Subject: Driverless orchard sprayer

Hello,

Our member farms grow apples and pears up to 4 m high in rows 4 m apart, and can hardly find anyone to sit in the spray drift. We want a driverless orchard sprayer: a small four-wheeled air-blast vehicle that follows the lanes by itself. We expect to take 150 a year.

It carries 250 kg of liquid and sprays to both sides, at least 12 L/min at 25 bar. The spray line must stand 40 bar. Fully loaded it climbs 12 % on soft grass, works on side slopes up to 8° and reaches 4.5 km/h. It should work three hours at 3.6 km/h on one charge. All wheels must stay on the ground over 80 mm ruts, with 90 mm clear underneath.

Over everything it may be 2.2 m long, 1.3 m wide and 1.7 m high. Its outermost corner must turn within a 2.8 m radius. Empty, it stays below 400 kg for our trailers.

The farms stock wheels 16 x 6.50-8 with four M10 holes on a 100 mm circle and a 60 mm pilot, so please use those. Their chargers serve 60 V packs, and the rated loads on such a pack may total 2.7 kW.

Creeping at 0.5 m/s, it must stop before it presses anyone with more than 160 N. We need stop buttons on both sides, and a way to hold it by hand on a ramp. Guards follow ISO 13857. Expect mud, rain, spray chemicals and hosing down.

Works cost should stay near 8,000 euros. The maker is an ordinary farm machinery works that machines, forms, welds and paints metal, with founders, forges, plastic and rubber moulders, platers and electronics assemblers within a day's drive.

Kind regards

**Design reasoning**

**What a full tank asks of the wheels**

The specification carries 300 kg as a round empty mass. My groups add up to 339 kg: rolling chassis 103, batteries and controls 38, frame 77, engine, pump and belts 66, fan 33, tank 16, fasteners 6. I size with 339, so 589 kg full. The full centre of mass is estimated at 780 mm behind the front axle and 780 mm high.

Soft grass (rolling factor 0.1) takes 578 N and a 12 % slope 688 N. Together that is 1,266 N × 0.203 m = 257 N m at the rear wheels.

**Choices that shape the machine**

| Question | Alternative, at the brief's limits | Chosen |
|---|---|---|
| Power for fan and pump | Batteries: 4.3 kW for 3 h is 13 kWh, about 120 kg of packs, and breaks the 2.7 kW limit | Petrol engine; electric driving and steering |
| Engine direction | Lengthways saves a bevel gearbox, but needs a bay about 140 mm longer: 2.13 m long, 2.7 m turning radius, nearly all the room | Crossways |
| Front axle | Rigid: lifts a wheel in a rut. Sprung arms: more joints and cost | Beam rocking ±8° on one pin |
| Nose | Injection moulding: a costly mould for 150 a year. Folded steel: no double curves | Vacuum-formed ASA |
| Tank | Welded stainless: long seams and much labour | Rotationally moulded HDPE |

The cost aim decides the last two rows. It also favours sawn tube and laser-cut sheet, which need jigs but no dies.

**Driving and steering**

A bought transaxle gives 283 N m rated and 450 N m peak through 60:1. At 4,000 motor rpm the wheels turn at 67 rpm, or 5.1 km/h. Its 2,200 W and the 500 W steering converter make 2.7 kW.

Turning the front wheels on the spot takes about 130 N m: 0.75 friction × 1,926 N × 91 mm effective radius. The 6,000 N actuator works on an 80 mm lever straight ahead, but only 41 mm at one lock. That still gives 243 N m. It crosses its 95 mm of travel in 2.7 s, and its self-locking screw holds the wheels.

The swing beam is 60 x 40 x 3 tube. At the bore for its pivot, 963 N × 320 mm over 7,600 mm³ is 41 MPa. Kingpins and pivot run in bronze bushes, with shims for end play.

**Taking engine power round a corner**

At 3,000 rpm the engine gives 18 N m, or 5.65 kW. Fan, pump and charging need an estimated 4.7 kW at 25 bar and 5.3 kW at 40 bar.

- Pump: belts on 80 and 300 mm pulleys give 800 rpm and 20 L/min.
- Fan: belts lead to a 1:1 bevel gearbox, a shaft under the tank, and 100 and 120 mm pulleys, so the fan runs at 2,500 rpm.

An electromagnetic clutch frees each branch. A hand lever with a ratchet tightens the pump belts. Jack screws set the other two pairs.

The 570 mm impeller blows forward against a spun cone, which turns the air outward past ten nozzles. The lowest 120° of the outlet are shut. Fan guards have 8 mm slots, with the blades about 40 mm behind the outlet guard, where ISO 13857 asks for 20 mm.

**Carrying a high tank between the rows**

The tank's section, 0.565 m² inside, times 0.468 m gives 264 L. It stands on a deck at 730 mm, above batteries and controls, held by two straps and by rails at both ends.

Two 60 x 40 x 2.5 rails carry about 5,000 N between the axles. At the bolt hole 660 mm behind the front axle, 550,000 N mm over 5,280 mm³ is 104 MPa per rail, ignoring sleeves and upper frame. Doubled for shocks it stays under S235's 235 MPa, but fatigue at the sleeves' welds must still be worked out. Sleeves keep bolts from crushing the tubes.

**Touching somebody**

The bumper slides 80 mm on two rods against springs. A ramp opens its switch after 5 mm. At the end of travel the springs press with 2 × 0.58 N/mm × 120 mm = 140 N.

The 6 N m motor brake gives 360 N m at the wheels, or 3.0 m/s². With an estimated 40 ms delay, stopping on the level takes 20 + 42 = 62 mm of the 75 mm left. The rotor's inertia acts like about 143 kg more and makes it 72 mm.

Two closed stop loops hold in two relays in series. Opening either sets the brake, stops the engine and shuts the valves until a key is turned. Each hand lever pulls one rear drum brake.

**Pieces and processes**

| Family | Material | Process, and what it asks |
|---|---|---|
| Rails, frame, bearers | S235 tube | Sawn, jig-drilled, welded; straight cuts |
| Hoop, handles, bent rods | S235; lever handle S355 | Bent; one radius per piece |
| Trays, plates, brackets | S235 sheet | Laser-cut, folded; holes clear of bends |
| Covers, duct, cabinet | DC01, 1 to 2 mm | Laser-cut, folded or rolled |
| Knuckles | S355, 8 mm | Laser-cut, folded, reamed |
| Pins, shafts | C45 | Turned, or bright bar with milled keyseats |
| Hubs, made pulleys | 6061-T6 | Turned, anodised |
| Back plate, air cone | 5052-H32 | Laser-cut; spun |
| Spray pipes, bosses, lugs | Stainless 304 | Bent; turned; folded; welded |
| Nose | ASA | Vacuum-formed; drafted walls |
| Tank | HDPE | Rotationally moulded; even 6 mm wall |

Welded steelwork is powder coated. Engine, pump, transaxle, actuator, clutches, gearbox, impeller, bearings, valves, nozzles and all electronics but the switching board are bought.

**Hoses and cables**

Suction runs from the sump through a cock and strainer to the pump. Pressure hoses feed two section valves, and a jet in the tank floor stirs the mix. Seven cables run forward through a duct under the chassis, and the actuator's has a loop for the swinging axle. The engine charges the 12 V battery with 18 A against 13 A of load.

**Building and servicing it**

Chassis and upper frame are welded and coated separately, then joined by six M10 bolts. Front axle, gearbox, drive shaft and transaxle follow, then engine, pump and belts, then the fan. Batteries and cabinet slide in from the sides, and the handlebar is bolted on. The tank is lowered in, and hoses, bumper, nose and wheels finish the job. Belt covers unscrew, and the strainer drains below its tray.

**Check against the brief**

| Target | Verdict |
|---|---|
| Follows the lanes by itself | Not shown: satellite receiver, camera and scanner are drawn, but lane keeping must be proved under leaves |
| 250 kg of liquid | Met: about 264 L |
| 12 L/min at 25 bar | Met by tip rating: 15 L/min, plus 3 for stirring |
| 40 bar line | To be tested; hoses are rated 60 bar, valves and jet 50 bar |
| 4 m trees, both sides | To be tested; the fan's estimated 3.6 m³/s looks short of the usual 4 m × 4 m × 1 m/s / 3 = 5.3 m³/s, so a larger fan and engine must be worked out |
| 12 % climb; 4.5 km/h | Climb to be tested full: 257 of 283 N m leaves under a tenth, on an assumed rolling factor of 0.1. Speed met: 5.1 km/h |
| Side slope 8° | Met standing, on the estimated centre of mass: tips near 17°, halts at 10°. Not shown at work: an 80 mm rut under the lower rear wheel makes it 14.7°, so the halt must tell ruts from slopes, and tipping be tried full |
| Three hours | To be tested; about 3.4 h on level grass (2,400 Wh over 700 W) |
| Ruts; clearance | Met for a rut under one wheel: 89 mm across the track. Missed for 80 mm ruts under two diagonal wheels, which ask for about 14° of swing: the swing stops must be shortened, the nose and the plate wings that carry it raised clear of the tyres, and the rails kept clear of them at full lock. Clearance to be measured full: 108 mm leaves the tyres 18 mm to settle |
| Size | Met: 1.99 x 1.16 x 1.53 m |
| Turning radius | Met as drawn: 2.5 m; to be measured again with the full-width bumper |
| Under 400 kg | Met: 339 kg, to be weighed |
| Wheels; 60 V, 2.7 kW | Wheels met. Power not shown: the motor's 2,200 W is at its shaft, and losses come on top, so the controller's lasting current must be capped; short driving peaks reach 70 A, or 4.2 kW |
| Contact under 160 N | Missed in reverse, as bumper and scanner are only at the front; the tail needs a switched bumper too, within the 2.2 m of length and with more travel than the front one, since the front tyres carry too little to help when it backs down a slope. Missed down a firm 12 % slope: it gathers 1.17 × 0.04 = 0.05 m/s before the brake bites, and 21 + 82 = 103 mm, even without the rotor's inertia, exceed the 75 mm left, so the front wheels need spring-set brakes in the stop loops, sized with the motor's inertia and held open by the 5 A that charging has to spare. On the level to be tested, with 3 mm to spare; 140 N calculated |
| Stop buttons | Met: one at each rear side, one front left |
| Holding by hand | To be tested |
| ISO 13857 | Fan met. Missed at the pump belts: a hand fits up the 57 mm gap between belt guard and side screen, in from the front above the guard, or over the engine to the belts' open inner side; sheet must close all three. Missed at the gearbox belts, which lie open for more than 100 mm between belt guard and pulley shield, and can be reached through the 90 mm gap under the guard and over the top of the shield; the shield must run on to the guard and fold in over the belts, and the guard must reach down to the engine plate. Missed at the drive shaft and its coupling, which turn bare under the tank, and which a hand reaches through the 40 mm gap between battery clamp and deck; a folded sheet on the drive bed must cover them from the gearbox to the fan belts' cover |
| Mud, chemicals, hosing | To be tested |
| 8,000 euros | Not costed; served by tube, sheet, simple moulds and bought units |

I accept none of these weak spots; the cost must be added up from makers' prices before release. The bumper is 420 mm wide, so the scanner alone protects the outer width, and stops at full speed; the bumper must span the machine, with its corners inside the 2.8 m turn, and swing on hinges. Pushed at its end, rods in 110 mm guides would jam from a friction of 110 / (2 × 580) = 0.09. Wet grass may let the braked tyres slide, since 3.0 m/s² from the rear wheels alone needs a friction of about 0.66. Shared by four wheels it needs about 3.0 / 9.81 = 0.31, and down the 12 % slope (2.77 + 1.17) / 9.81 = 0.40 to stop in the 54 mm left after the delay, both still to be proved on wet grass. At 40 bar the engine has only 0.35 kW to spare.

I haven't yet drawn these changes into the model that follows. Each holds up its release: six keep people from harm, and the others are musts of the brief.

design.py (build123d, millimetres) builds the pieces and their assembly, and ends with product, the parts list, where each made piece names the folder of its shop programs. Its other words: bodies: what moves as one, the first standing still; joins: how the copies of a body hold; joints: a tree, each at 0 in the pose drawn; stops: copies that meet at the end of a range; loops: pins that close a linkage; couples: gears, screws, belts and cables; followers: pushed along until they touch; rolls: how it runs on the floor; springs: their two ends; cables: drawn only; order: each copy with the way it comes from, and how far; show: about six seconds of the product at work; along: threaded on before the wire is fixed; carries: the load of its use; yearly: how many are made in a year; spec: the ratings, loads, sizes and flows of such a product; drives: what moves each axis; tools: tool points with their payload. Part 1 of 7:

FILE: design.py
"""Driverless orchard sprayer: an electric four-wheeled carrier with an engine-driven pump and fan.

x runs to the right, y from the nose to the rear, z up. The front axle lies at y = 0.
"""

import math
from collections import defaultdict

from build123d import *


# ---------------------------------------------------------------- stock
CHASSIS_TUBE = (40, 60, 2.5)  # width, height, wall
FRAME_TUBE = (40, 40, 2)
LIGHT_TUBE = (30, 30, 2)
BRACE_TUBE = (25, 25, 2)
RACK_TUBE = (20, 20, 1.5)
SLEEVE_TUBE, SLEEVE_HOLE = (16, 2.5), 16.25  # welded into every tube that a bolt passes through
WELD_CHAMFER = 1.5  # for welds that are dressed flush
FRAME, LIGHT, RACK = FRAME_TUBE[0], LIGHT_TUBE[0], RACK_TUBE[0]
SKIN, THIN, SHEET, STOUT, PLATE, THICK, HEAVY = 1, 1.5, 2, 3, 4, 6, 8  # sheet and plate
CLEAR = {4: 4.5, 6: 6.6, 8: 9, 10: 11, 16: 16.25}  # bolt holes
PITCH = {3: 0.5, 6: 1, 8: 1.25, 10: 1.5, 12: 1.75, 16: 2}
PILOT, CLINCH_HOLE = 3.3, 8.7  # for tapping screws 4.2 and clinch nuts M6
RUN = 0.04  # taken off pins that run or slide in
LEAD_IN = 0.5  # chamfer on shaft ends and bores
BUSH_L, BUSH_FLANGE, END_PLAY = 20, 1.5, 0.2
STRETCH = 0.96  # free bore of grips and hoses, as a share of what they are pushed over
G14, G12, G34 = (13.16, 1.337), (20.96, 1.814), (26.44, 1.814)  # pipe threads G1/4, G1/2 and G3/4: diameter, pitch

# ---------------------------------------------------------------- pillow block UCP205
PILLOW_BLOCK_H = 36.5  # shaft height
PILLOW_BLOCK_L = 140  # length of the foot
PILLOW_BLOCK_A = 38  # width of the foot
PILLOW_BLOCK_E = 105  # bolt spacing
PILLOW_BLOCK_HOLE = 13  # bolt slot width
PILLOW_BLOCK_SLOT = 18  # bolt slot length
PILLOW_BLOCK_G = 15  # foot thickness at the bolts
PILLOW_BLOCK_TOP = 71  # height in all
PILLOW_BLOCK_BODY = 27  # width of the housing round the bearing
PILLOW_BLOCK_BORE = 25  # shaft diameter
PILLOW_BLOCK_SEAT = 52  # ball seat of the insert
PILLOW_BLOCK_B = 34.1  # inner ring's length
PILLOW_BLOCK_SHORT = 14.3  # inner ring from the middle to its short end
PILLOW_BLOCK_BO = 17  # insert's outer ring width
PILLOW_BLOCK_RIM = 33.7  # inner ring's outside
PILLOW_BLOCK_GRUB = 6  # two grub screws, 120 degrees apart
PILLOW_BLOCK_KEY = 3  # hexagon key for them
PILLOW_BLOCK_END = 5  # grub screws from the long end

# ---------------------------------------------------------------- P-clip 18 x 12
P_CLIP_D = 18  # diameter of the cable, pipe or hose that it holds
P_CLIP_W = 12  # width of the steel band
P_CLIP_T = 0.8  # thickness of the band
P_CLIP_LINER = 1.5  # thickness of the rubber under the band
P_CLIP_BEND = 1.5  # inner radius of the upper leg's bend
P_CLIP_HOLE = 5.3  # screw hole
P_CLIP_HX = 15.0  # from the bundle's axis to the screw
P_CLIP_END = 21.0  # from the bundle's axis to the legs' end
P_CLIP_RUN = 7.49  # straight rubber on the lower leg
P_CLIP_ARC = 297  # how far the rubber goes round the loop
P_CLIP_WIDE = 14.4  # width over the rubber

# ---------------------------------------------------------------- wheels
TYRE_R, TYRE_W, LUG_H, LUGS = 203, 165, 16, 14  # 16 x 6.50-8
RIM_R, RIM_W = 101.5, 136  # 8 inch rim
RIM_OFFSET, DISC_T = 28, 4
WHEEL_PCD, WHEEL_PILOT = 100, 60  # four M10
TRACK, REAR_TRACK = 640, 680
WHEELBASE = 1170
AXLE_Z = TYRE_R

# ---------------------------------------------------------------- chassis
RAIL_X, RAIL_Z, RAIL_Y = 105, 390, (-120, 1250)
RAIL_LOW, RAIL_TOP = RAIL_Z - CHASSIS_TUBE[1] / 2, RAIL_Z + CHASSIS_TUBE[1] / 2
CHEEK_Y = 50  # outer faces of the two cheeks
CHEEK_W, CHEEK_TOP, CHEEK_NOSE = 160, 205, 35
GUSSET_X, GUSSET = 40, (36, 130)
CROSS_YS = (-CHEEK_Y - 20, CHEEK_Y + 20, 560, WHEELBASE)
PAD_Z, PAD_W, PAD_L = 32, 110, 100  # spring pads of the rear axle
AXLE_TUBE_D, U_BOLT_X, U_BOLT_D, U_BOLT_TOP, U_BOLT_THREAD = 50, 39, 10, 54, 28
U_BOLT_R = (AXLE_TUBE_D + U_BOLT_D) / 2

# ---------------------------------------------------------------- bumper
BUMPER_Y, BUMPER_Z, BUMPER_L, BUMPER_TUBE = -385, 325, 420, (25, 2)
MARKER_X = 185
BUMPER_TRAVEL = 80  # the switch opens after 5 mm, at 55 N; the rest is overtravel
SPRING_D, SPRING_WIRE, SPRING_COILS, SPRING_FREE, SPRING_L = 26, 1.7, 10, 150, 110
ROD_D, ROD_IN, SPRING_SEAT, SEAT_TUBE_D = 16, 6, (28, 3), 21
GUIDE_TUBE, GUIDE_L, GUIDE_BUSH = (28, 6), 110, (ROD_D + 0.1, 18, SPRING_D)
BUMPER_ARM_X, BUMPER_ARM_H = 80, 36
GUIDE_X = BUMPER_ARM_X - (THICK + GUIDE_TUBE[0]) / 2
SPRING_Y = BUMPER_Y + BUMPER_TUBE[0] / 2 + SPRING_SEAT[1]
GUIDE_Y = SPRING_Y + SPRING_L + BUSH_FLANGE
ROD_L = GUIDE_Y + GUIDE_L + BUSH_FLANGE - BUMPER_Y + ROD_IN
STOP_WASHER = (8.4, 24, 2)  # ISO 7093
STRIKER_X, STRIKER_W, STRIKER_RAMP = -32, 14, (6, 10)  # its working edge; rise and run of the ramp
TRIP_Y, TRIP_BODY, TRIP_SCREWS = -258, (30, 26, 28), [(38, 0), (50, 0)]  # the bumper's switch
ROLLER_D, ROLLER_OUT, PLUNGER_D, PLUNGER_LIFT = 10, 12, 8, 4
TRIP_X = STRIKER_X - PLUNGER_LIFT + ROLLER_D / 2 + ROLLER_OUT
SHELF_Y, SHELF_Z, SHELF_L = -228, BUMPER_Z - GUIDE_TUBE[0] / 2 - SHEET, 90  # sensor shelf
SCANNER_Y, CAMERA_Y = -215, -233

# ---------------------------------------------------------------- front axle
SWING, LOCK = 8, 40  # degrees
KINGPIN_X, KINGPIN_D, SWING_PIN_D, PIN_THREAD = 250, 20, 25, 16
PIN_HEAD, PIN_TAIL, PIN_FLATS = 6, 20, {KINGPIN_D: 24, SWING_PIN_D: 27}
PIN_SPARE = 1.5  # under the head, so that it never pinches a fork that came out wide
GREASE_WAY, GREASE_OUT, GREASE_AT, NIPPLE_TAP = 5, 3, 34, 8
BEAM_TUBE = (40, 60, 3)
KING_BOSS, KING_BOSS_H = 40, 68
KING_BUSH, SWING_BUSH = (KINGPIN_D, 23, 30), (SWING_PIN_D, 28, 35)  # bore, outside, flange
SHIM = 1  # at each bush; picked from 0.3 to 2 at assembly, to leave the end play
SWING_BOSS_D = 40
SWING_BOSS_L = 2 * (CHEEK_Y - THICK - BUSH_FLANGE - SHIM - END_PLAY)
FORK_GAP = KING_BOSS_H / 2 + BUSH_FLANGE + SHIM + END_PLAY  # axle line to each leg
FORK_WEB, FORK_W, FORK_R, FORK_NOSE = 36, 50, 12, 24
TIE_BALL, PUSH_BALL = (-35, 138), (-30, -83)  # from the right kingpin
ARM_ROOT, ARM_END_RS, BALL_HOLE = ((-12, 0), FORK_W / 2 + 2), (17, 20), 12.2
LOCK_STOP_D, LOCK_STOP_L = 20, 64  # the inner wheel's arm meets it
BALL_W, BALL_SPACER, ROD_END_L, ROD_END_GRIP = 16, 4, 50, 18  # rod end M12
LINK_Z = AXLE_Z - FORK_GAP + BALL_SPACER + BALL_W / 2
ANCHOR, ANCHOR_FOOT = (-120, -115), (-25, 80)  # the actuator's fixed pin
TIE_X = KINGPIN_X + TIE_BALL[0]
TIE_ROD_D, TIE_ROD_L, TIE_THREAD = 12, 2 * (TIE_X - ROD_END_L + ROD_END_GRIP), 35
PUSH_AT = (KINGPIN_X + PUSH_BALL[0], PUSH_BALL[1])
ACTUATOR_L = math.dist(ANCHOR, PUSH_AT)
BEARING, BEARING_PCD, BEARING_BALL = (20, 47, 14), 34.5, 8  # 6204-2RS
BEARING_SEAT = BEARING[1] - 0.02  # N7
COLLAR_D, COLLAR_L, RELIEF, STUB_SEAT = 28, 8, (13, 3), 22
HUB_X = FORK_WEB + HEAVY + COLLAR_L  # from the kingpin
HUB_L, HUB_D, HUB_BORE, HUB_FLANGE_D, HUB_FLANGE_T = 52, 64, 41, 126, 16
HUB_FACE = TRACK / 2 + RIM_OFFSET - KINGPIN_X - HUB_X
STOP_Z = AXLE_Z + BEAM_TUBE[1] / 2 / math.cos(math.radians(SWING)) + (RAIL_X + LIGHT / 2) * math.tan(math.radians(SWING))

# ---------------------------------------------------------------- transaxle
FIRST_STAGE, SECOND_STAGE = (16, 120), (21, 168)  # pitch diameters, 60:1 in all
GEAR_LINE = 165  # degrees from the rear
CASE_X, MOTOR_D, MOTOR_L = 42, 130, 165
AXLE_BEARING_X, BRAKE_CAM_Z, BRAKE_ARM_X, BRAKE_ARM_L = REAR_TRACK / 2 - 45, 52, 214, 90
BRAKE_STOP_Y, BRAKE_STOP_H, BOWDEN_Z = WHEELBASE - 64, 46, AXLE_Z + BRAKE_CAM_Z + BRAKE_ARM_L
ADJUSTER_AT = (BRAKE_ARM_X - RAIL_X, BOWDEN_Z - RAIL_LOW)

# ---------------------------------------------------------------- nose
NOSE_W, NOSE_WALL, NOSE_DRAFT = 800, 3, 5
NOSE_Y, NOSE_CORNER = (-282, 92), 60
CROWN_Z = 472
FENDER_SIDE = [(-326, 270, 0), (-318, 325, 45), (-246, 352, 14), (-114, CROWN_Z, 130), (124, CROWN_Z, 70), (142, 270, 0)]  # y, z, radius
FENDER_X, FENDER_EDGE = 420, 40
COWL_PLAN = [(-246, -240, 62), (-246, -26, 72), (52, -26, 6), (52, 48, 62), (262, 48, 66), (262, -146, 75), (112, -240, 60)]  # x, y, radius, at its foot
COWL_FOOT, COWL_DRAFT, COWL_EDGE, COWL_BLEND, PAD_EDGE = 300, 7, 18, 12, 9
BROW, CONSOLE_SLOPE = (-216, 488), 30  # y and z of the console's front edge
COWL_TOP = [(-400, 0, 0), (84, 0, 30), (132, 30, 45), (400, 30, 0), (400, -500, 0), (-400, -500, 0)]  # seen along the slope: console, step and hump
MOUTH = [(-200, 300, 0), (-181, 376, 12), (-78, 376, 12), (-55, 402, 12), (-32, 376, 12), (80, 376, 12), (120, 300, 0)]  # x, z, radius
MOUTH_BACK = -214
BAY_X, BAY_Y = (-182, 58), -32  # opening round the column
PANEL_X, PANEL_UP, PANEL_PAD = -52, 86, (250, 112, 8)
DISPLAY = (190, 72, 10)
RESET_AT, RESET_HOLE = (-102, -32), 16
DISPLAY_STUDS, DISPLAY_HOLE = 150, 20
NOSE_SCREWS = [(side * 266, y) for side in (-1, 1) for y in (-22, 36)]
PROP_AT, PROP_PAD, PROP_SQUEEZE = (-26, 6), 10, 2  # under the display

# ---------------------------------------------------------------- handlebar
HEAD_Y, HEAD_BOLT_YS = (-40, 188), (115, 170)  # plate under the column
HEAD_WINDOW = [(-100, -14), (22, -14), (22, 66), (-100, 66)]
WING_X, WING_END, WING_TOP = (140, 282), 54, CROWN_Z - NOSE_WALL
HEAD_TOP = RAIL_TOP + THICK
COLUMN_TUBE, COLUMN_X, COLUMN_Y = (70, 30, 2), -32, 110
BAR_TUBE, BAR_L, BAR_Z = (30, 50, 2), 740, 970
BAR_LOW, BAR_TOP = BAR_Z - BAR_TUBE[1] / 2, BAR_Z + BAR_TUBE[1] / 2
HORN_X, HORN_TUBE, HORN_R, HORN_RISE, HORN_REACH, HORN_SPLAY = 350, (22, 2), 44, 105, 185, 27
HORN_PATH = [(0, 0, 0), (0, 0, HORN_RISE), (0, -HORN_REACH, HORN_RISE)]
GRIP_L, PERCH_Y, PERCH_DROP, PERCH_BOLT, BLADE_PULL = 110, -60, 26, 17, 45
GUARD_RAIL_TUBE, GUARD_RAIL_R, GUARD_RAIL_X, GUARD_RAIL_Z = (14, 1.5), 28, 226, 958
GUARD_RAIL_SIDE = [(0, 0), (-50, 0), (-155, -217)]
GUARD_RAIL_PATH = [(-GUARD_RAIL_X, *p) for p in GUARD_RAIL_SIDE] + [(GUARD_RAIL_X, *p) for p in GUARD_RAIL_SIDE[::-1]]
STAY_AT, STAY_D, STAY_R, STAY_LEAN = (46, 0), 12, 20, 40
STAY_PATH = [(0, 0, 0), (0, 0, 60), (STAY_LEAN, 40, 616), (STAY_LEAN, COLUMN_Y, 616), (STAY_LEAN, COLUMN_Y, BAR_TOP - HEAD_TOP)]
AERIAL_AT, AERIAL_H = (-163, -20), 180

# ---------------------------------------------------------------- red frame
SIDE_X = 310
SILL_YS = (250, 660, 1220)
RAIL_BOLT_YS = HEAD_BOLT_YS + SILL_YS
SILL_Z, SILL_TOP = RAIL_TOP + FRAME / 2, RAIL_TOP + FRAME
FLOOR_Z, BAY_FLOOR = SILL_TOP - 5, SILL_TOP - 10  # top of the trays and of the engine plate
DECK_TOP, DECK_W = 730, 1020
DECK_Z, DECK_LOW = DECK_TOP - FRAME / 2, DECK_TOP - FRAME
BEARER_X, SIDE_BEARER_X, EDGE_X = 188, 420, (DECK_W - FRAME) / 2
SLAT_YS = (785, 905, 1025)  # under the middle of the tank's floor
BAY_L, DECK_L = SILL_YS[1] - SILL_YS[0] - FRAME, SILL_YS[2] - SILL_YS[1] - FRAME
BAY_MID, DECK_MID = (SILL_YS[0] + SILL_YS[1]) / 2, (SILL_YS[1] + SILL_YS[2]) / 2
TOP_BAR_Y, TOP_BAR_Z, TOP_BAR_L = 175, 1057, 740
POST_RAKE = 28
POST_H = TOP_BAR_Z - LIGHT / 2 - SILL_TOP
HOOP_TUBE, HOOP_R = (32, 2), 80
HOOP_Y, HOOP_RAIL_Z = 611, 900  # hoop and rail back the tank's front wall
HOOP_H = TOP_BAR_Z + LIGHT / 2 - HOOP_TUBE[0] / 2 - SILL_TOP
HOOP_PATH = [(-SIDE_X, 0, 0), (-SIDE_X, 0, HOOP_H), (SIDE_X, 0, HOOP_H), (SIDE_X, 0, 0)]
HOOP_FACE = HOOP_Y - HOOP_TUBE[0] / 2
JOIST_XS = (-60, 150, 255)  # the last carries the lever's stand
PLATFORM_LOW = TOP_BAR_Z + LIGHT / 2
PLATFORM_TOP = PLATFORM_LOW + STOUT
PLATFORM = [(-200, 168), (362, 168), (362, HOOP_Y + 7), (-110, HOOP_Y + 7)]
BULKHEAD_X, BULKHEAD_Z = (50, SIDE_X + 4), (680, TOP_BAR_Z - LIGHT / 2)
EXHAUST_WING = (735, 925)  # the bulkhead runs on to the left, between exhaust and tank
SCREEN_LOW = 780  # the side screen closes the belt bay above the belt guard
GATE_X, GATE_LOW, BRACE_ANGLE = 468, 424, 35
GATE_Z = DECK_LOW + LIGHT / 2
RUNG_ZS, TANK_STOP_H = (474, 565), 82
RACK_X, RACK_Y, RACK_LIP, RACK_H = (357, 645), (228, 486), 26, 158
RACK_Z = GATE_Z + LIGHT / 2 + SHEET
RACK_POST_X, RACK_POST_YS = RACK_X[1] - 18, (250, 470)
RACK_ROD_D, RACK_ROD_R, RACK_ROD_YS = 8, 12, (256, 464)
RACK_ROD_DROP = RACK_Z + RACK_H - PLATFORM_TOP
RACK_ROD_PATH = [(-28, 0, 0), (6, 0, 0), (250, 0, RACK_ROD_DROP), (276, 0, RACK_ROD_DROP)]
TRAY_X, TRAY_W, TRAY_LIP = 220, 220, 25
DRAIN_WINDOW, PACK_WINDOW = (88, 130), (140, 280)  # under the strainer and the pack
TAIL_PLATE_LIP = 24

# ---------------------------------------------------------------- engine, pump and belts
ENGINE_Y, ENGINE_FOOT, ENGINE_FOOT_T = 330, 133, 14
SKID, SKID_Y = 30, (-18, 178)  # the engine is bolted down hard on two square bars
JACK_Y, JACK_LUG = 532, (40, 32)  # a screw pushes the right skid forward
ENGINE_Z = BAY_FLOOR + SKID + ENGINE_FOOT
ENGINE_FEET, ENGINE_SLIDE = [(x, y) for x in (-190, 40) for y in (0, 160)], (-34, 20)
ENGINE_WINDOW = [(-150, 290), (0, 290), (0, 600), (-150, 600)]  # under the oil drain
ENGINE_BEARER_OFF = (SKID + RACK) / 2  # a tube runs under the plate along each side of each skid
ENGINE_BEARER_XS = [x + side * ENGINE_BEARER_OFF for x, _ in ENGINE_FEET[::2] for side in (-1, 1)]
EXHAUST_TUBE, EXHAUST_AT, EXHAUST_X = (28, 1.5), (180, 226), (-290, -194)  # it blows to the left, clear of the tank
SILENCER_X, SILENCER, SILENCER_AIR = (-190, 70), (84, 88), 10  # its guard stands this far off
HEAT_SHIELD, HEAT_SHIELD_AT = (90, 220), (95, 720)  # between silencer and cables
PUMP_Y, PUMP_Z, PUMP_FOOT_T = 400, 1215, 12
PUMP_FEET = [(x, y) for x in (-10, 110) for y in (-125, 100)]
PUMP_HEAD_Y, OUTLET_Z, OUTLET_X = -200, 10, (-152, 192)  # from the crank
SUCTION_AT, SUCTION_Z, RETURN_AT, COCK_X = (100, -185), -105, (-72, 109), -100
RETURN_TIP = (RETURN_AT[0], PUMP_HEAD_Y + 42, RETURN_AT[1])
ELBOW, ELBOW_WAY, ELBOW_L = (OUTLET_X[1], PUMP_HEAD_Y, OUTLET_Z), Vector(0, -1, -1).normalized(), 85
REGULATOR_X, CHAMBER_AT, GAUGE_AT, SENSOR_AT = 12, (55, -92), (75, 7), (-8, -163)
KNOB_Z, CHAMBER_Z, GAUGE_Y, RELIEF_AT = 158, 128, -232, (90, 92)
SHAFT_D, SHOULDER_D = 25, 30
KEY, KEY_DEPTH, KEY_TOP = (8, 7, 25), 4, 15.8  # DIN 6885
BELT_W, BELT_H, BELT_TOP = 13, 8, 3.3  # section A
BELT_ANGLE = 38  # for all belts and grooves; ISO 4183 has 34 up to 118 pitch diameter
GROOVE_DEPTH, GROOVE_PITCH, GROOVE_EDGE = 12, 15, 10  # ISO 4183
GROOVES = (GROOVE_EDGE, GROOVE_EDGE + GROOVE_PITCH)
PULLEY_W = 2 * GROOVE_EDGE + GROOVE_PITCH
PUMP_DRIVE, CROSS_DRIVE, FAN_DRIVE = (80, 300), (112, 112), (100, 120)  # pitch diameters
CROSS_PULLEY_X = 150
PUMP_PULLEY_X = CROSS_PULLEY_X + PULLEY_W + 5
ENGINE_PULLEY_L = PUMP_PULLEY_X + PULLEY_W - CROSS_PULLEY_X
BOSS_D, BOSS_L, WEB_T, RECESS_D = 50, 20, 10, 86  # pulley hubs
CLUTCH_L, CLUTCH_PILOT, CLUTCH_NOSE, CLUTCH_PCD, CLUTCH_TAB = 54, 42, 4, 66, 66
CLUTCH_D, CLUTCH_FACE, CLUTCH_BEARING = 104, 31, (35, 55, 20)
TAB_PIN_D, TAB_PIN_L, TAB_THREAD, TAB_PLAY = 8, 6, 11, 1  # each field's tab floats on a shoulder screw M6, which only keeps it from turning
END_WASHER, END_TAP = (8.4, 32, 3), 24
LEVER_X, LEVER_Y, LEVER_Z, KNOB_R = 272, 262, 1100, 71
LEVER_THROW = (-16, 26)  # of its slot: from 2.2 % of take-up (ISO 155) to slack belts
LEVER_EDGE, LEVER_HEAD, LEVER_SLOT, PIVOT_D = -60, 90, (-80, 132), 10
PIVOT_L, PIVOT_SHIM = 10, 1.5  # shoulder of both pivots; the shim is picked at assembly, so that lever and pawl swing freely
TOOTH, TOOTH_H, TEETH, PAWL_ANGLE = 2.5, 3, (-4, 6), 50  # degrees a tooth; teeth before and behind the pawl's tip
PAWL_L, PAWL_OUT, PAWL_LIFT, PAWL_OVER = 45, 8, 20, 208.4  # lifted it clears the teeth; thrown right over it lies on the lever's back
IDLER_AT, IDLER_D, IDLER_W = (170, -208), 130, 38  # on the slack run, from the lever's pivot
IDLER_X = PUMP_PULLEY_X + (PULLEY_W - IDLER_W) / 2
HANDLE_D, HANDLE_R, HANDLE_RISE, HANDLE_L, HANDLE_LEAN, HANDLE_FOOT = 14, 30, 75, 184, 29, 8
HANDLE_WAY = Vector(math.sin(math.radians(HANDLE_LEAN)), 0, math.cos(math.radians(HANDLE_LEAN)))
HANDLE_PATH = [(0, 0, 0), (0, 0, HANDLE_RISE), tuple(Vector(0, 0, HANDLE_RISE) + HANDLE_WAY * HANDLE_L)]
HOOD_X, HOOD_HALF, HOOD_KNEE, HOOD_FLAT, HOOD_H, HOOD_FOOT = (152, 262), 166, 204, 56, 308, 28
HOOD_SIDE = [(HOOD_HALF, 0), (HOOD_HALF, HOOD_KNEE), (HOOD_FLAT, HOOD_H), (-HOOD_FLAT, HOOD_H), (-HOOD_HALF, HOOD_KNEE), (-HOOD_HALF, 0)]
HOOD_SCREWS = [(x, side * (HOOD_HALF + 17)) for x, side in ((226, -1), (226, 1), (180, 1))]
HOOD_SLOT = 116  # its inner side drops over the clutch
GUARD_X, GUARD_Y, GUARD_Z, GUARD_LOW = (148, 253), 200, (594, 848), 540
GUARD_BACK, GUARD_LEG, GUARD_TAB = HOOP_FACE - THIN, (285, 335), 32
GUARD_SCREW_ZS, GUARD_SCREW_IN = (720, 820), 19
GUARD_NOTCH = 36  # round the idler's spacer at full take-up

# ---------------------------------------------------------------- fan drive and fan
GEARBOX_Y, DRIVE_Z, FAN_Z = 790, 560, 910
GEARBOX_FEET, GEARBOX_FOOT_T, GEARBOX_OUT = [(x, y) for x in (-42, 42) for y in (-72, 72)], 12, 110
RISER = (140, 40, 25)
BED_W, BED_TOP = 170, DRIVE_Z - PILLOW_BLOCK_H - RISER[2]
DRIVE_BLOCK_YS, FAN_BLOCK_YS = (985, 1095), (SILL_YS[2], 1365)
REAR_PULLEY_Y = 1140
COUPLING_D, COUPLING_HUB, COUPLING_GAP, JAW_L = 55, 30, 18, 16  # jaw coupling, size 24
DRIVE_SHAFT_Y = (GEARBOX_Y + GEARBOX_OUT + COUPLING_GAP, REAR_PULLEY_Y + BOSS_L + PULLEY_W)
FAN_SHAFT_Y, KEY_IN = (REAR_PULLEY_Y, 1470), 18
MAST_FACE = SILL_YS[2] - FRAME / 2
FAN_IDLER_AT, IDLER_SLOT = (80, 780), (44, 114)  # on the slack run of the fan belts
IDLER_PLATE_X, IDLER_PLATE_Z = (-95, 216), (DECK_TOP, 850)
SLIDER, SLIDER_HOLE_AT, FAN_JACK_Z = (55, 30, 65), 15, 765  # a screw through the right mast pushes it along the deck beam
POD_X, POD_TAB, POD_SCREWS = 184, 30, [(202, 760), (202, 810)]  # the idler's own cover
COVER_Y, COVER_Z, COVER_SCREW = (1133, 1195, 1238), (BED_TOP + 2, 985), (1222, 902)  # front, lower and upper back edge
SHIELD_X, SHIELD_Y, SHIELD_H, SHIELD_FOOT, SHIELD_SCREWS = 196, (686, 856), 175, (28, 830), [(16, 700), (16, 816)]  # beside the gearbox pulley
MAST_X, MAST_TOP = 250, 1300
ANTENNA_Y = 1555  # on arms, well behind tank, vane and spray
BLOCK_STOP, BLOCK_PLAY = (6, 20), 0.2  # square bars that centre the fan's pillow blocks
BRACKET_W, BRACKET_H, BRACKET_Y, BRACKET_WINDOW = 172, 45, (1203, 1388), 110
BRACKET_LOW = FAN_Z - PILLOW_BLOCK_H - PLATE
FAN_D, FAN_HUB_D, FAN_HUB_L, FAN_HUB_FLOOR = 570, 220, 70, 6
BLADES, BLADE_AT, BLADE_SHANK = 8, 42, (26, 22)
BLADE_SECTIONS = [(0, 96, 35), (85, 94, 21), (180, 84, 14)]  # from the hub, chord, pitch; about 3.6 m3/s for 3 kW at 2500 rpm
BACK_Y, BACK_D, OUTLET_W = SILL_YS[2] + FRAME / 2, 760, 120
BACK_BOLTS = [(side * MAST_X, z) for side in (-1, 1) for z in (-10, 220)]
SPACER_TUBE, SPACER_R, SPACERS = (16, 3), 355, 6
DUCT_D, DUCT_L, INLET_D, GRILLE_R, GRILLE_BOLTS = 580, 200, 640, 308, 4
OUTLET_BARS, OUTLET_BAR, OUTLET_SPOKES = 16, 3, 12
GUARD_SLOT = 8  # in both fan guards; ISO 13857 asks 20 behind it, and the blades keep 40
CONE_R, CONE_HOLE, CONE_BEND, CONE_H = (118, 228), 208, 6, OUTLET_W - 2  # it turns the air outward and shuts the guard's middle
BLANK_ARC = 120  # the outlet is shut toward the ground
DUCT_Y = BACK_Y + STOUT + OUTLET_W
VANE_ANGLE, VANE_R, VANE_W, VANE_TAPER, VANE_LIP, VANE_BOLTS = 22.5, (310, 672), 52, 110, 25, (325, 362)

# ---------------------------------------------------------------- tank and spray line
TANK_R, TANK_SIDE, TANK_EDGE = 470, 250, 30
TANK_L, TANK_Y, TANK_WALL = 480, 870, 6  # 265 L to the brim
TANK_BACK, TANK_RAIL_ZS = TANK_Y + TANK_L / 2, (872, 1060)  # two rails back the rear wall
TURRET_D, TURRET_TOP, NECK_D, NECK_TOP, NECK_PITCH = 280, 738, 250, 772, 4
TURRET_SLOPE, TURRET_BLEND, TURRET_EDGE = 45, 10, 16
NECK_BORE = 222
LID_D, LID_H = 276, 46
STRAP_W, STRAP_YS, STRAP_LOW = 25, (694, 1046), 30  # the straps end above the deck, and bolts draw them down
STRAP_LUG = 30  # square bar; each bolt is drawn to about 1 kN and locked between its two nuts
SUMP_AT, INLET_AT, LEVEL_AT, PORT_D = (272, 765), (-70, 1330), (800, 965), 24
JET_AT, JET_UP, JET_STUB = (-366, 765), 26, 30  # the agitator takes 3 L/min at 25 bar and sweeps the floor at 65 m/s
PIPE_TUBE, PIPE_R, PIPE_ARC, PIPE_ENDS, PIPE_OFF, PIPE_THREAD = (20, 2.5), 300, (-20, 76), (105, 50), 45, 15
PIPE_Y = BACK_Y + STOUT + PIPE_OFF
NOZZLE_ANGLES, NOZZLE_SWIVEL = (-10, 10, 30, 50, 70), 30
NOZZLE_BOSS_D, NOZZLE_BOSS_L, NOZZLE_SADDLE, NOZZLE_BORE, SWIVEL_UP = 18, 20, 4.5, 5, 20
LUG_W, LUG_FOOT, LUG_HOLE, LUG_AT = 24, 30, 19, 22
BIG_HOSE, SMALL_HOSE, TAIL_L = (28, 19), (18, 10), 25  # outside, bore
STUB_L, UNION_L, TIP_D = 14, 29, 1  # ten tips give 15 L/min at 25 bar
P_CLIP_YS, P_CLIP_SCREW, P_CLIP_LEGS = (940, 1140), P_CLIP_HX + 0.5, 2 * P_CLIP_T + 0.2
HOSE_X, HOSE_Z = SIDE_BEARER_X - P_CLIP_SCREW, DECK_LOW - P_CLIP_D / 2 - P_CLIP_LINER - P_CLIP_T

# ---------------------------------------------------------------- electrics
PACK, STARTER_BATTERY = (200, 360, 167), (181, 77, 167)
PACK_Y, STARTER_Y, CLAMP_BOLT_Y, CLAMP_BAR = 984, 754, 238, (25, 20)
CLAMP_PAD, CLAMP_Z = (25, 440, 12), FLOOR_Z + PACK[2] + 8  # the sponge is squeezed by a third, and takes up 2 either way
BATTERY_PLAY, BUFFER = 2, (60, 3, THICK)  # all round each case, taken up by a sponge strip on each side
CABINET_X, CABINET_Y, CABINET = 215, 1015, (310, 200, 120)  # length, height, depth
CABINET_Z, CABINET_RIM, RIM_FACE = FLOOR_Z + CABINET[1] / 2, 22, CABINET[2] + SHEET
GASKET_T, LID_WASHER = 5, (6.4, 12, 3.5)  # rings in the foam stop the lid at 30 % squeeze
LID_GAP = LID_WASHER[2]
MOUNTING_L, MOUNTING_V, MOUNTING_FACE = 302, (-93, 53), 13.5
CABINET_BOLTS, CABINET_BOLT_UP = (-CABINET[0] / 2 - 12, CABINET[0] / 2 + 12), 55  # outside the sealed room
LID_SCREWS = [(u, 0) for u in CABINET_BOLTS] + [(u, side * (CABINET[1] / 2 + 12)) for side in (-1, 1) for u in (-140, 0, 140)]
ENTRY_V, ENTRY_PITCH, ENTRY_SLOT = 72, 11, (282, 18)
ENTRY_HOLES = (8, 6, 5, 6, 6, 5, 5, *[7] * 5, *[5] * 12)  # each grips its cable
EAR = 6  # a module's screws lie this far beyond its case
MODULES = {  # case, place on the mounting plate
    "Breaker": ((70, 36, 62), (-103, 12)), "Contactor": ((50, 40, 58), (-17, 12)), "Autopilot": ((84, 44, 26), (82, 26)),
    "Converter": ((56, 58, 24), (-108, -52)), "Steering driver": ((52, 52, 30), (-27, -52))}
CONTROLLER, CONTROLLER_AT, GROMMET_AT, GROMMET_D = (170, 84, 56), (160, 1080), (170, 895), 60
SCANNER, CAMERA, STOP_BOX = (56, 52, 34), (84, 26, 26), (50, 50, 44)
FRONT_STOP_X, REAR_STOP_X = -326, 450  # a rear one on each side
ISOLATOR, ISOLATOR_Z, CHARGE_INLET, CHARGE_INLET_Z = (68, 60, 44), 612, (52, 48, 40), 516  # on the left rear leg
SWITCH_BOX, SWITCH_Z = (40, 40, 18), 650  # on the left gate
BOARD, BOARD_AT, BOARD_HOLES, STANDOFF_H = (130, 84, 1.6), (82, -46), (120, 74), 10
BOARD_LOW = MOUNTING_FACE - THIN + STANDOFF_H
OUTPUTS = ("contactor", "engine", "brake", "right valve", "left valve", "fan clutch", "pump clutch")
INPUTS = ("rear stop", "front stop", "bumper", "reset", "autopilot", "supply")
SOCKETS = {name: (15 * (k - len(row) // 2), v) for row, v in ((OUTPUTS, -32), (INPUTS, 32)) for k, name in enumerate(row)}  # on the board
LOOM_H, LEAD_HOLE_AT, LEAD_HOLE = 108, (116, 572), 28
CABLE_DUCT_X, CABLE_DUCT_Y = 65, (300, 780)

X, Y, Z = Vector(1, 0, 0), Vector(0, 1, 0), Vector(0, 0, 1)
SIDES = (-1, 1)  # left, right
ON_BASE = (Align.CENTER, Align.CENTER, Align.MIN)


# ================================================================ features
def polar(radius, angle):
    return radius * math.cos(math.radians(angle)), radius * math.sin(math.radians(angle))


def circle_of(radius, count, start=0):
    return [polar(radius, start + k * 360 / count) for k in range(count)]


def about(size, middle=0):
    return middle - size / 2, middle + size / 2


def point(axis, along, spot):
    """A point on a line along the axis; spot gives its two other coordinates."""
    others = iter(spot)
    return Vector(*(along if share else next(others) for share in axis))


def seat(at, way):
    return Location(Plane(origin=at, z_dir=way))


def barrel(axis, d, span, *spots, mode=Mode.ADD):
    """Cylinders along an axis."""
    with Locations(*[seat(point(axis, min(span), spot), axis) for spot in spots or [(0, 0)]]):
        Cylinder(d / 2, max(span) - min(span), align=ON_BASE, mode=mode)


def holes(axis, d, span, *spots):
    barrel(axis, d, span, *spots, mode=Mode.SUBTRACT)


def block(xs, ys, zs, radius=0, mode=Mode.ADD):
    """A box between limits, its edges rounded."""
    box = Solid.make_box(*(max(s) - min(s) for s in (xs, ys, zs)), Plane((min(xs), min(ys), min(zs))))
    add(box.fillet(radius, box.edges()) if radius else box, mode=mode)


def outline(corners, radius=0, plane=Plane.XY):
    """Sketch of a polygon; a third number gives a corner its own radius."""
    points = [tuple(c)[:2] for c in corners]
    clockwise = sum(a[0] * b[1] - a[1] * b[0] for a, b in zip(points, points[1:] + points[:1])) < 0
    with BuildSketch(plane) as sketch:
        Polygon(*(points[::-1] if clockwise else points), align=None)
        for u, v, *own in corners:
            if r := own[0] if own else radius:
                fillet(sketch.vertices().sort_by_distance((u, v, 0))[0], r)
    return sketch.sketch


def half_section(corners):
    """Sketch of (radius, z) corners, to be revolved about z."""
    return outline(corners, plane=Plane.XZ)


def box_section(tube, plane=Plane.XY):
    width, height, wall = tube
    with BuildSketch(plane) as sketch:
        RectangleRounded(width, height, 1.5 * wall)
        RectangleRounded(width - 2 * wall, height - 2 * wall, 0.5 * wall, mode=Mode.SUBTRACT)
    return sketch.sketch


def ring(outside, inside=0, plane=Plane.XY):
    with BuildSketch(plane) as sketch:
        Circle(outside / 2)
        if inside:
            Circle(inside / 2, mode=Mode.SUBTRACT)
    return sketch.sketch


def round_section(tube, plane=Plane.XY):
    return ring(tube[0], tube[0] - 2 * tube[1], plane)


def hexagon(across_flats, plane=Plane.XY):
    with BuildSketch(plane) as sketch:
        RegularPolygon(across_flats / 2, 6, major_radius=False)
    return sketch.sketch


def folded(corners, t, plane=Plane.XY, inside=None):
    """Section of a folded sheet: one face runs through the corners, and the metal lies to its left."""
    inside = inside or t
    face = [Vector(*c) for c in corners]
    lefts = [Z.cross((b - a).normalized()) for a, b in zip(face, face[1:])]
    near, far = [], []
    for p, before, after in zip(face, lefts[:1] + lefts, lefts + lefts[-1:]):
        turn = before.cross(after).Z
        radii = (0, 0) if abs(turn) < 1e-9 else (inside + t, inside) if turn > 0 else (inside, inside + t)
        q = p + (before + after) * (t / (1 + before.dot(after)))
        near.append((p.X, p.Y, radii[0]))
        far.append((q.X, q.Y, radii[1]))
    return outline(near + far[::-1], plane=plane)


def flange(start, end, out, up, length, t):
    """A square flange on a sheet that ends 2 t short of the outer corner, which runs from start to end."""
    run = Vector(end) - Vector(start)
    plane = Plane(origin=start, x_dir=out, z_dir=out.cross(up))
    extrude(folded([(-3 * t, 0), (0, 0), (0, length)], t, plane), run.length, dir=run.normalized())


def wrap(circles):
    """The closed line round (centre, radius) circles, anticlockwise; one of negative radius presses in from outside."""
    circles = [(Vector(*centre), r) for centre, r in circles]
    runs = []
    for (a, ra), (b, rb) in zip(circles, circles[1:] + circles[:1]):
        out = (b - a).normalized().rotate(Axis.Z, -math.degrees(math.acos((ra - rb) / (b - a).length)))
        runs.append((a + out * ra, b + out * rb))
    with BuildLine() as line:
        for (start, end), (following, _) in zip(runs, runs[1:] + runs[:1]):
            Line(start, end)
            TangentArc(end, following, tangent=end - start)
    return line.wire()


def bent(path, radius, d, wall=0):
    """Sweeps a rod or tube through the corners of a path."""
    with BuildLine() as line:
        FilletPolyline(*path, radius=radius)
    start = Plane(origin=path[0], z_dir=Vector(path[1]) - Vector(path[0]))
    sweep(ring(d, d - 2 * wall if wall else 0, start), line.wire())


def keyseat(at, along, up=Z):
    """Cuts a key's seat into a shaft, whose axis passes through at."""
    with BuildSketch(Plane(origin=Vector(at) + up * (SHAFT_D / 2 - KEY_DEPTH), x_dir=along, z_dir=up)) as slot:
        SlotOverall(KEY[2], KEY[0])
    extrude(slot.sketch, KEY[1], mode=Mode.SUBTRACT)


def lead_in(d, span):
    """Chamfers both mouths of a bore along z."""
    r, (low, high) = d / 2, span
    for z, way in ((low, 1), (high, -1)):
        revolve(half_section([(0, z), (r + LEAD_IN, z), (r - LEAD_IN, z + 2 * way * LEAD_IN), (0, z + 2 * way * LEAD_IN)]), Axis.Z, mode=Mode.SUBTRACT)


def keyed_bore(length):
    """Cuts a bore along z, with its keyway toward +x."""
    holes(Z, SHAFT_D, (0, length))
    lead_in(SHAFT_D, (0, length))
    block((0, KEY_TOP), about(KEY[0]), (0, length), mode=Mode.SUBTRACT)


def ears(size, at=(0, 0)):
    """The two screws of a module."""
    return [(at[0] + side * (size[0] / 2 + EAR), at[1]) for side in SIDES]


def cut_tube(tube, length):
    """A plain length of box tube, standing on z = 0."""
    with BuildPart() as piece:
        extrude(box_section(tube), length)
    return piece.part


def cut_pipe(tube, length):
    with BuildPart() as piece:
        extrude(round_section(tube), length)
    return piece.part


def sleeve(bore, outside, length):
    with BuildPart() as piece:
        extrude(ring(outside, bore), length)
    return piece.part


# ================================================================ chassis
def make_rail():
    with BuildPart() as rail:
        extrude(box_section(CHASSIS_TUBE, Plane.XZ), RAIL_Y[1] - RAIL_Y[0], dir=Y)
        holes(Z, SLEEVE_HOLE, about(CHASSIS_TUBE[1]), *[(0, y - RAIL_Y[0]) for y in RAIL_BOLT_YS])
    return rail.part


def crush_sleeve(length):
    with BuildPart() as piece:
        extrude(round_section(SLEEVE_TUBE), length)
        chamfer(piece.edges().filter_by(GeomType.CIRCLE).group_by(SortBy.RADIUS)[-1], WELD_CHAMFER)
    return piece.part


def make_rail_sleeve():
    return crush_sleeve(CHASSIS_TUBE[1])


def make_cross_member():
    with BuildPart() as member:
        extrude(box_section(CHASSIS_TUBE, Plane.YZ), RAIL_X - CHASSIS_TUBE[0] / 2, both=True)
    return member.part


def cheek(hole):
    half = [(CHEEK_NOSE, -CHEEK_NOSE, 25), (CHEEK_W / 2, RAIL_LOW - AXLE_Z, 20), (CHEEK_W / 2, CHEEK_TOP, 5)]
    with BuildPart() as plate:
        extrude(outline(half + [(-x, z, r) for x, z, r in half[::-1]], plane=Plane.XZ), THICK, dir=Y)
        holes(Y, hole, (0, THICK))
    return plate.part


def make_front_cheek():
    return cheek(SWING_PIN_D)


def make_rear_cheek():
    return cheek(CLEAR[PIN_THREAD])


def make_cheek_gusset():
    depth, height = GUSSET
    with BuildPart() as gusset:
        extrude(outline([(0, 0), (depth, 0), (depth, -8), (6, -height), (0, -height)], plane=Plane.YZ), THICK / 2, both=True)
    return gusset.part


def make_brake_stop():
    """The sheath of a Bowden cable bears on it."""
    half, end = CHASSIS_TUBE[0] / 2, BRAKE_ARM_X - RAIL_X + 12
    with BuildPart() as stop:
        extrude(outline([(-half, 0), (end, 0, 6), (end, -28, 6), (half + 10, -BRAKE_STOP_H, 20), (-half, -BRAKE_STOP_H, 6)], plane=Plane.XZ), HEAVY / 2, both=True)
        holes(Y, 8, about(HEAVY), ADJUSTER_AT)  # M8 for the adjuster
    return stop.part


def make_swing_stop():
    return cut_tube(LIGHT_TUBE, RAIL_LOW - STOP_Z)


def make_pedestal():
    return cut_tube(CHASSIS_TUBE, RAIL_LOW - AXLE_Z - PAD_Z - HEAVY)


def make_cable_duct():
    return cut_tube(FRAME_TUBE, CABLE_DUCT_Y[1] - CABLE_DUCT_Y[0])


def make_axle_pad():
    with BuildPart() as pad:
        with BuildSketch():
            RectangleRounded(PAD_W, PAD_L, 10)
            with GridLocations(2 * U_BOLT_X, 2 * U_BOLT_R, 2, 2):
                Circle(CLEAR[U_BOLT_D] / 2, mode=Mode.SUBTRACT)
        extrude(amount=HEAVY)
    return pad.part


def make_u_bolt():
    with BuildPart() as bolt:
        with BuildLine(Plane.YZ) as line:
            Line((-U_BOLT_R, U_BOLT_TOP), (-U_BOLT_R, 0))
            ThreePointArc((-U_BOLT_R, 0), (0, -U_BOLT_R), (U_BOLT_R, 0))
            Line((U_BOLT_R, 0), (U_BOLT_R, U_BOLT_TOP))
        sweep(ring(U_BOLT_D, plane=Plane((0, -U_BOLT_R, U_BOLT_TOP))), line.wire())
    return bolt.part


def make_bumper():
    with BuildPart() as bumper:
        extrude(round_section(BUMPER_TUBE, Plane.YZ), BUMPER_L / 2, both=True)
        holes(Z, CLEAR[8], about(2 * BUMPER_TUBE[0]), (MARKER_X, 0))
        holes(Y, CLEAR[ROD_D], (0, BUMPER_TUBE[0]), *[(x, 0) for x in about(2 * GUIDE_X)])
    return bumper.part


def make_bumper_rod():
    with BuildPart() as rod:
        barrel(Z, ROD_D, (0, ROD_L))  # bright bar h9
        chamfer(rod.edges().filter_by(GeomType.CIRCLE), LEAD_IN)
        holes(Z, 8, (ROD_L - END_TAP, ROD_L))  # M8 for the stop washer
    return rod.part


def make_spring_seat():
    """Its tube guides the spring, and ends the bumper's travel."""
    with BuildPart() as collar:
        barrel(Z, SPRING_SEAT[0], (-SPRING_SEAT[1], 0))
        barrel(Z, SEAT_TUBE_D, (0, SPRING_L - BUMPER_TRAVEL))
        holes(Z, CLEAR[ROD_D], about(2 * SPRING_L))
    return collar.part


def make_bumper_spring():
    return cut_pipe((SPRING_D, SPRING_WIRE), SPRING_L)


def make_striker():
    """Its ramp presses the switch in, and its edge keeps it so through the overtravel."""
    (rise, run), length = STRIKER_RAMP, TRIP_Y - BUMPER_Y - BUMPER_TUBE[0] / 2
    with BuildPart() as striker:
        extrude(outline([(0, 0), (0, length - run), (-rise, length), (-STRIKER_W, length, 2), (-STRIKER_W, 0)]), THICK / 2, both=True)
    return striker.part


def make_bumper_guide():
    with BuildPart() as guide:
        extrude(ring(GUIDE_TUBE[0], GUIDE_BUSH[1]), GUIDE_L)
        lead_in(GUIDE_BUSH[1], (0, GUIDE_L))
    return guide.part


def make_bumper_arm():
    reach, rise, half = CROSS_YS[0] - CHASSIS_TUBE[0] / 2 - GUIDE_Y, RAIL_Z - BUMPER_Z, BUMPER_ARM_H / 2
    with BuildPart() as arm:
        extrude(outline([(0, -half, 4), (reach - rise + 20, -half, 30), (reach, rise - half - 10), (reach, rise + half), (reach - 25, rise + half, 20),
                         (reach - 25 - rise, half, 30), (0, half, 4)], plane=Plane.YZ), THICK / 2, both=True)
    return arm.part


def make_sensor_shelf():
    with BuildPart() as shelf:
        Box(2 * BUMPER_ARM_X - THICK, SHELF_L, SHEET, align=ON_BASE)
        holes(Z, PILOT, (0, SHEET), *ears(SCANNER, (0, SCANNER_Y - SHELF_Y)), *ears(CAMERA, (0, CAMERA_Y - SHELF_Y)))
        holes(Z, PILOT, (0, SHEET), *[(TRIP_X + x, TRIP_Y + y - SHELF_Y) for x, y in TRIP_SCREWS])
    return shelf.part


# ================================================================ front axle
def make_swing_beam():
    with BuildPart() as beam:
        extrude(box_section(BEAM_TUBE, Plane.YZ), KINGPIN_X - KING_BOSS / 2, both=True)
        holes(Y, SWING_BOSS_D, about(BEAM_TUBE[0]))
    return beam.part


def make_swing_boss():
    with BuildPart() as boss:
        extrude(ring(SWING_BOSS_D - 0.2, SWING_BUSH[1]), SWING_BOSS_L)
        chamfer(boss.edges().filter_by(GeomType.CIRCLE), 0.5)
    return boss.part


def make_kingpin_boss():
    with BuildPart() as boss:
        Box(KING_BOSS, KING_BOSS, KING_BOSS_H)
        holes(Z, KING_BUSH[1], about(KING_BOSS_H))
        lead_in(KING_BUSH[1], about(KING_BOSS_H))
        holes(Y, 6, (-KING_BOSS / 2, 0))  # M6 for the grease nipple
    return boss.part


def make_anchor_plate():
    reach = -ANCHOR[1] - BEAM_TUBE[0] / 2
    with BuildPart() as plate:
        extrude(outline([(ANCHOR_FOOT[0], reach), (-16, -16, 14), (16, -16, 14), (16, 34, 20), (ANCHOR_FOOT[1], reach - 8), (ANCHOR_FOOT[1], reach)]), HEAVY)
        holes(Z, PIVOT_D + 0.1, (0, HEAVY))
    return plate.part


def make_lock_stop():
    with BuildPart() as stop:
        extrude(ring(LOCK_STOP_D), LOCK_STOP_L)
    return stop.part


def lock_stop_at():
    """Where the right stop stands: on the beam's back, against the edge of the steering arm at full lock."""
    (centre, r), y = ARM_ROOT, (BEAM_TUBE[0] + LOCK_STOP_D) / 2
    root, ball = (Vector(*p).rotate(Axis.Z, LOCK) for p in (centre, TIE_BALL))
    out = (ball - root).normalized().rotate(Axis.Z, math.degrees(math.acos((r - ARM_END_RS[0]) / (ball - root).length)))
    return KINGPIN_X + (out.dot(root) + r + LOCK_STOP_D / 2 - out.Y * y) / out.X, y


def knuckle(side, balls):
    """A fork whose lower leg runs out into the steering arms."""
    web, out, half = FORK_WEB + HEAVY, FORK_GAP + HEAVY, FORK_W / 2
    with BuildPart() as fork:
        extrude(folded([(-FORK_NOSE, -out), (web, -out), (web, out), (-FORK_NOSE, out)], HEAVY, Plane.XZ, FORK_R), half, both=True)
        with BuildSketch(Plane.XY.offset(-out)):
            for end in zip(balls, ARM_END_RS):
                make_face(wrap([ARM_ROOT, end]).edges())
        extrude(amount=HEAVY, dir=Z)
        holes(Z, KINGPIN_D, (0, out))
        holes(Z, CLEAR[PIN_THREAD], (-out, 0))
        holes(Z, BALL_HOLE, (-out, 0), *balls)
        holes(X, STUB_SEAT, (FORK_WEB, web))
        if side < 0:
            mirror(about=Plane.YZ, mode=Mode.REPLACE)
    return fork.part


def make_left_knuckle():
    return knuckle(-1, [TIE_BALL])


def make_right_knuckle():
    return knuckle(1, [TIE_BALL, PUSH_BALL])

def threaded_tail(shoulder, end):
    r = PIN_THREAD / 2
    return [(r, shoulder), (r, end - 1.5), (r - 1.5, end), (0, end)]


def pivot_pin(d, length, plate):
    """A headed pin whose shoulder is drawn against a plate by a nut."""
    r, head = (d - RUN) / 2, d / 2 + 4
    with BuildPart() as pin:
        revolve(half_section([(0, -PIN_HEAD), (head, -PIN_HEAD), (head, 0), (r, 0), (r, length - 0.5), (r - 0.5, length),
                              *threaded_tail(length, length + plate + PIN_TAIL)]), Axis.Z)
        for s in SIDES:
            block(about(2 * head), (s * PIN_FLATS[d] / 2, s * head), (-PIN_HEAD, 0), mode=Mode.SUBTRACT)  # spanner flats
    return pin.part


KINGPIN_L, SWING_PIN_L = 2 * FORK_GAP + HEAVY + PIN_SPARE, 2 * CHEEK_Y - THICK + PIN_SPARE


def make_kingpin():
    return pivot_pin(KINGPIN_D, KINGPIN_L, HEAVY)


def make_swing_pin():
    with BuildPart() as pin:
        add(pivot_pin(SWING_PIN_D, SWING_PIN_L, THICK))
        holes(Z, 6, (-PIN_HEAD, NIPPLE_TAP - PIN_HEAD))  # M6 for the grease nipple
        r, end = GREASE_WAY / 2, GREASE_AT + GREASE_OUT
        revolve(half_section([(0, 0), (r, 0), (r, end), (0, end + 0.6 * r)]), Axis.Z, mode=Mode.SUBTRACT)
        holes(X, GREASE_OUT, (0, SWING_PIN_D), (0, GREASE_AT))
    return pin.part


def make_stub_axle():
    r, spigot, shoulder = BEARING[0] / 2, STUB_SEAT / 2 - 0.1, COLLAR_L + HUB_L - 1
    with BuildPart() as stub:
        revolve(half_section([(0, 1 - HEAVY), (spigot - 0.5, 1 - HEAVY), (spigot, 1.5 - HEAVY), (spigot, 0), (COLLAR_D / 2, 0), (COLLAR_D / 2, COLLAR_L), (r, COLLAR_L),
                              (r, shoulder - 0.5), (r - 0.5, shoulder), *threaded_tail(shoulder, shoulder + PIN_TAIL + 4)]), Axis.Z)
        extrude(ring(BEARING[0], RELIEF[0], Plane.XY.offset(shoulder)), RELIEF[1], mode=Mode.SUBTRACT)
    return stub.part


def make_hub():
    pocket, width, back, pilot = BEARING_SEAT / 2, BEARING[2], HUB_FACE - HUB_FLANGE_T, WHEEL_PILOT / 2 - 0.1
    with BuildPart() as hub:
        revolve(half_section([(pocket + 0.5, 0), (HUB_D / 2, 0), (HUB_D / 2, back), (HUB_FLANGE_D / 2, back), (HUB_FLANGE_D / 2, HUB_FACE), (pilot, HUB_FACE),
                              (pilot, HUB_L - 1), (pilot - 1, HUB_L), (pocket + 0.5, HUB_L), (pocket, HUB_L - 0.5), (pocket, HUB_L - width),
                              (HUB_BORE / 2, HUB_L - width), (HUB_BORE / 2, width), (pocket, width), (pocket, 0.5)]), Axis.Z)
        holes(Z, 10, (back, HUB_FACE), *circle_of(WHEEL_PCD / 2, 4))
    return hub.part


def make_bearing_spacer():
    return sleeve(BEARING[0] + 0.5, COLLAR_D - 1, HUB_L - 2 * BEARING[2])


def make_tie_rod():
    with BuildPart() as rod:
        extrude(ring(TIE_ROD_D), TIE_ROD_L)
    return rod.part


# ================================================================ nose
def inset_corners(corners, inset):
    """A clockwise outline with its corner radii, moved inward."""
    face = [Vector(u, v) for u, v, _ in corners]
    inward = [(b - a).normalized().cross(Z) for a, b in zip(face, face[1:] + face[:1])]
    moved = []
    for p, (*_, r), before, after in zip(face, corners, inward[-1:] + inward, inward):
        q = p + (before + after) * (inset / (1 + before.dot(after)))
        moved.append((q.X, q.Y, r + math.copysign(inset, before.cross(after).Z) if r else 0))
    return moved


def nose_fenders(inset):
    """The side view drawn across the nose, with drafted ends and rounded edges."""
    foot = FENDER_SIDE[0][1]
    with BuildPart() as fenders:
        extrude(outline(inset_corners(FENDER_SIDE, inset), plane=Plane.YZ), FENDER_X + 1, both=True)
        across, up = polar(1, NOSE_DRAFT)
        for s in SIDES:
            split(bisect_by=Plane(origin=(s * FENDER_X, 0, foot), z_dir=(s * across, 0, up)).offset(-inset), keep=Keep.BOTTOM)
        ends = fenders.faces().sort_by(Axis.X)
        fillet([e for f in (ends[0], ends[-1]) for e in f.edges() if e.center().Z > foot + inset + 1], FENDER_EDGE - inset)
    return fenders.part


def panel_plane():
    """The console's sloping face, at the middle of the display."""
    slope = Y.rotate(Axis.X, CONSOLE_SLOPE)
    return Plane(origin=Vector(PANEL_X, *BROW) + slope * PANEL_UP, x_dir=X, z_dir=X.cross(slope))
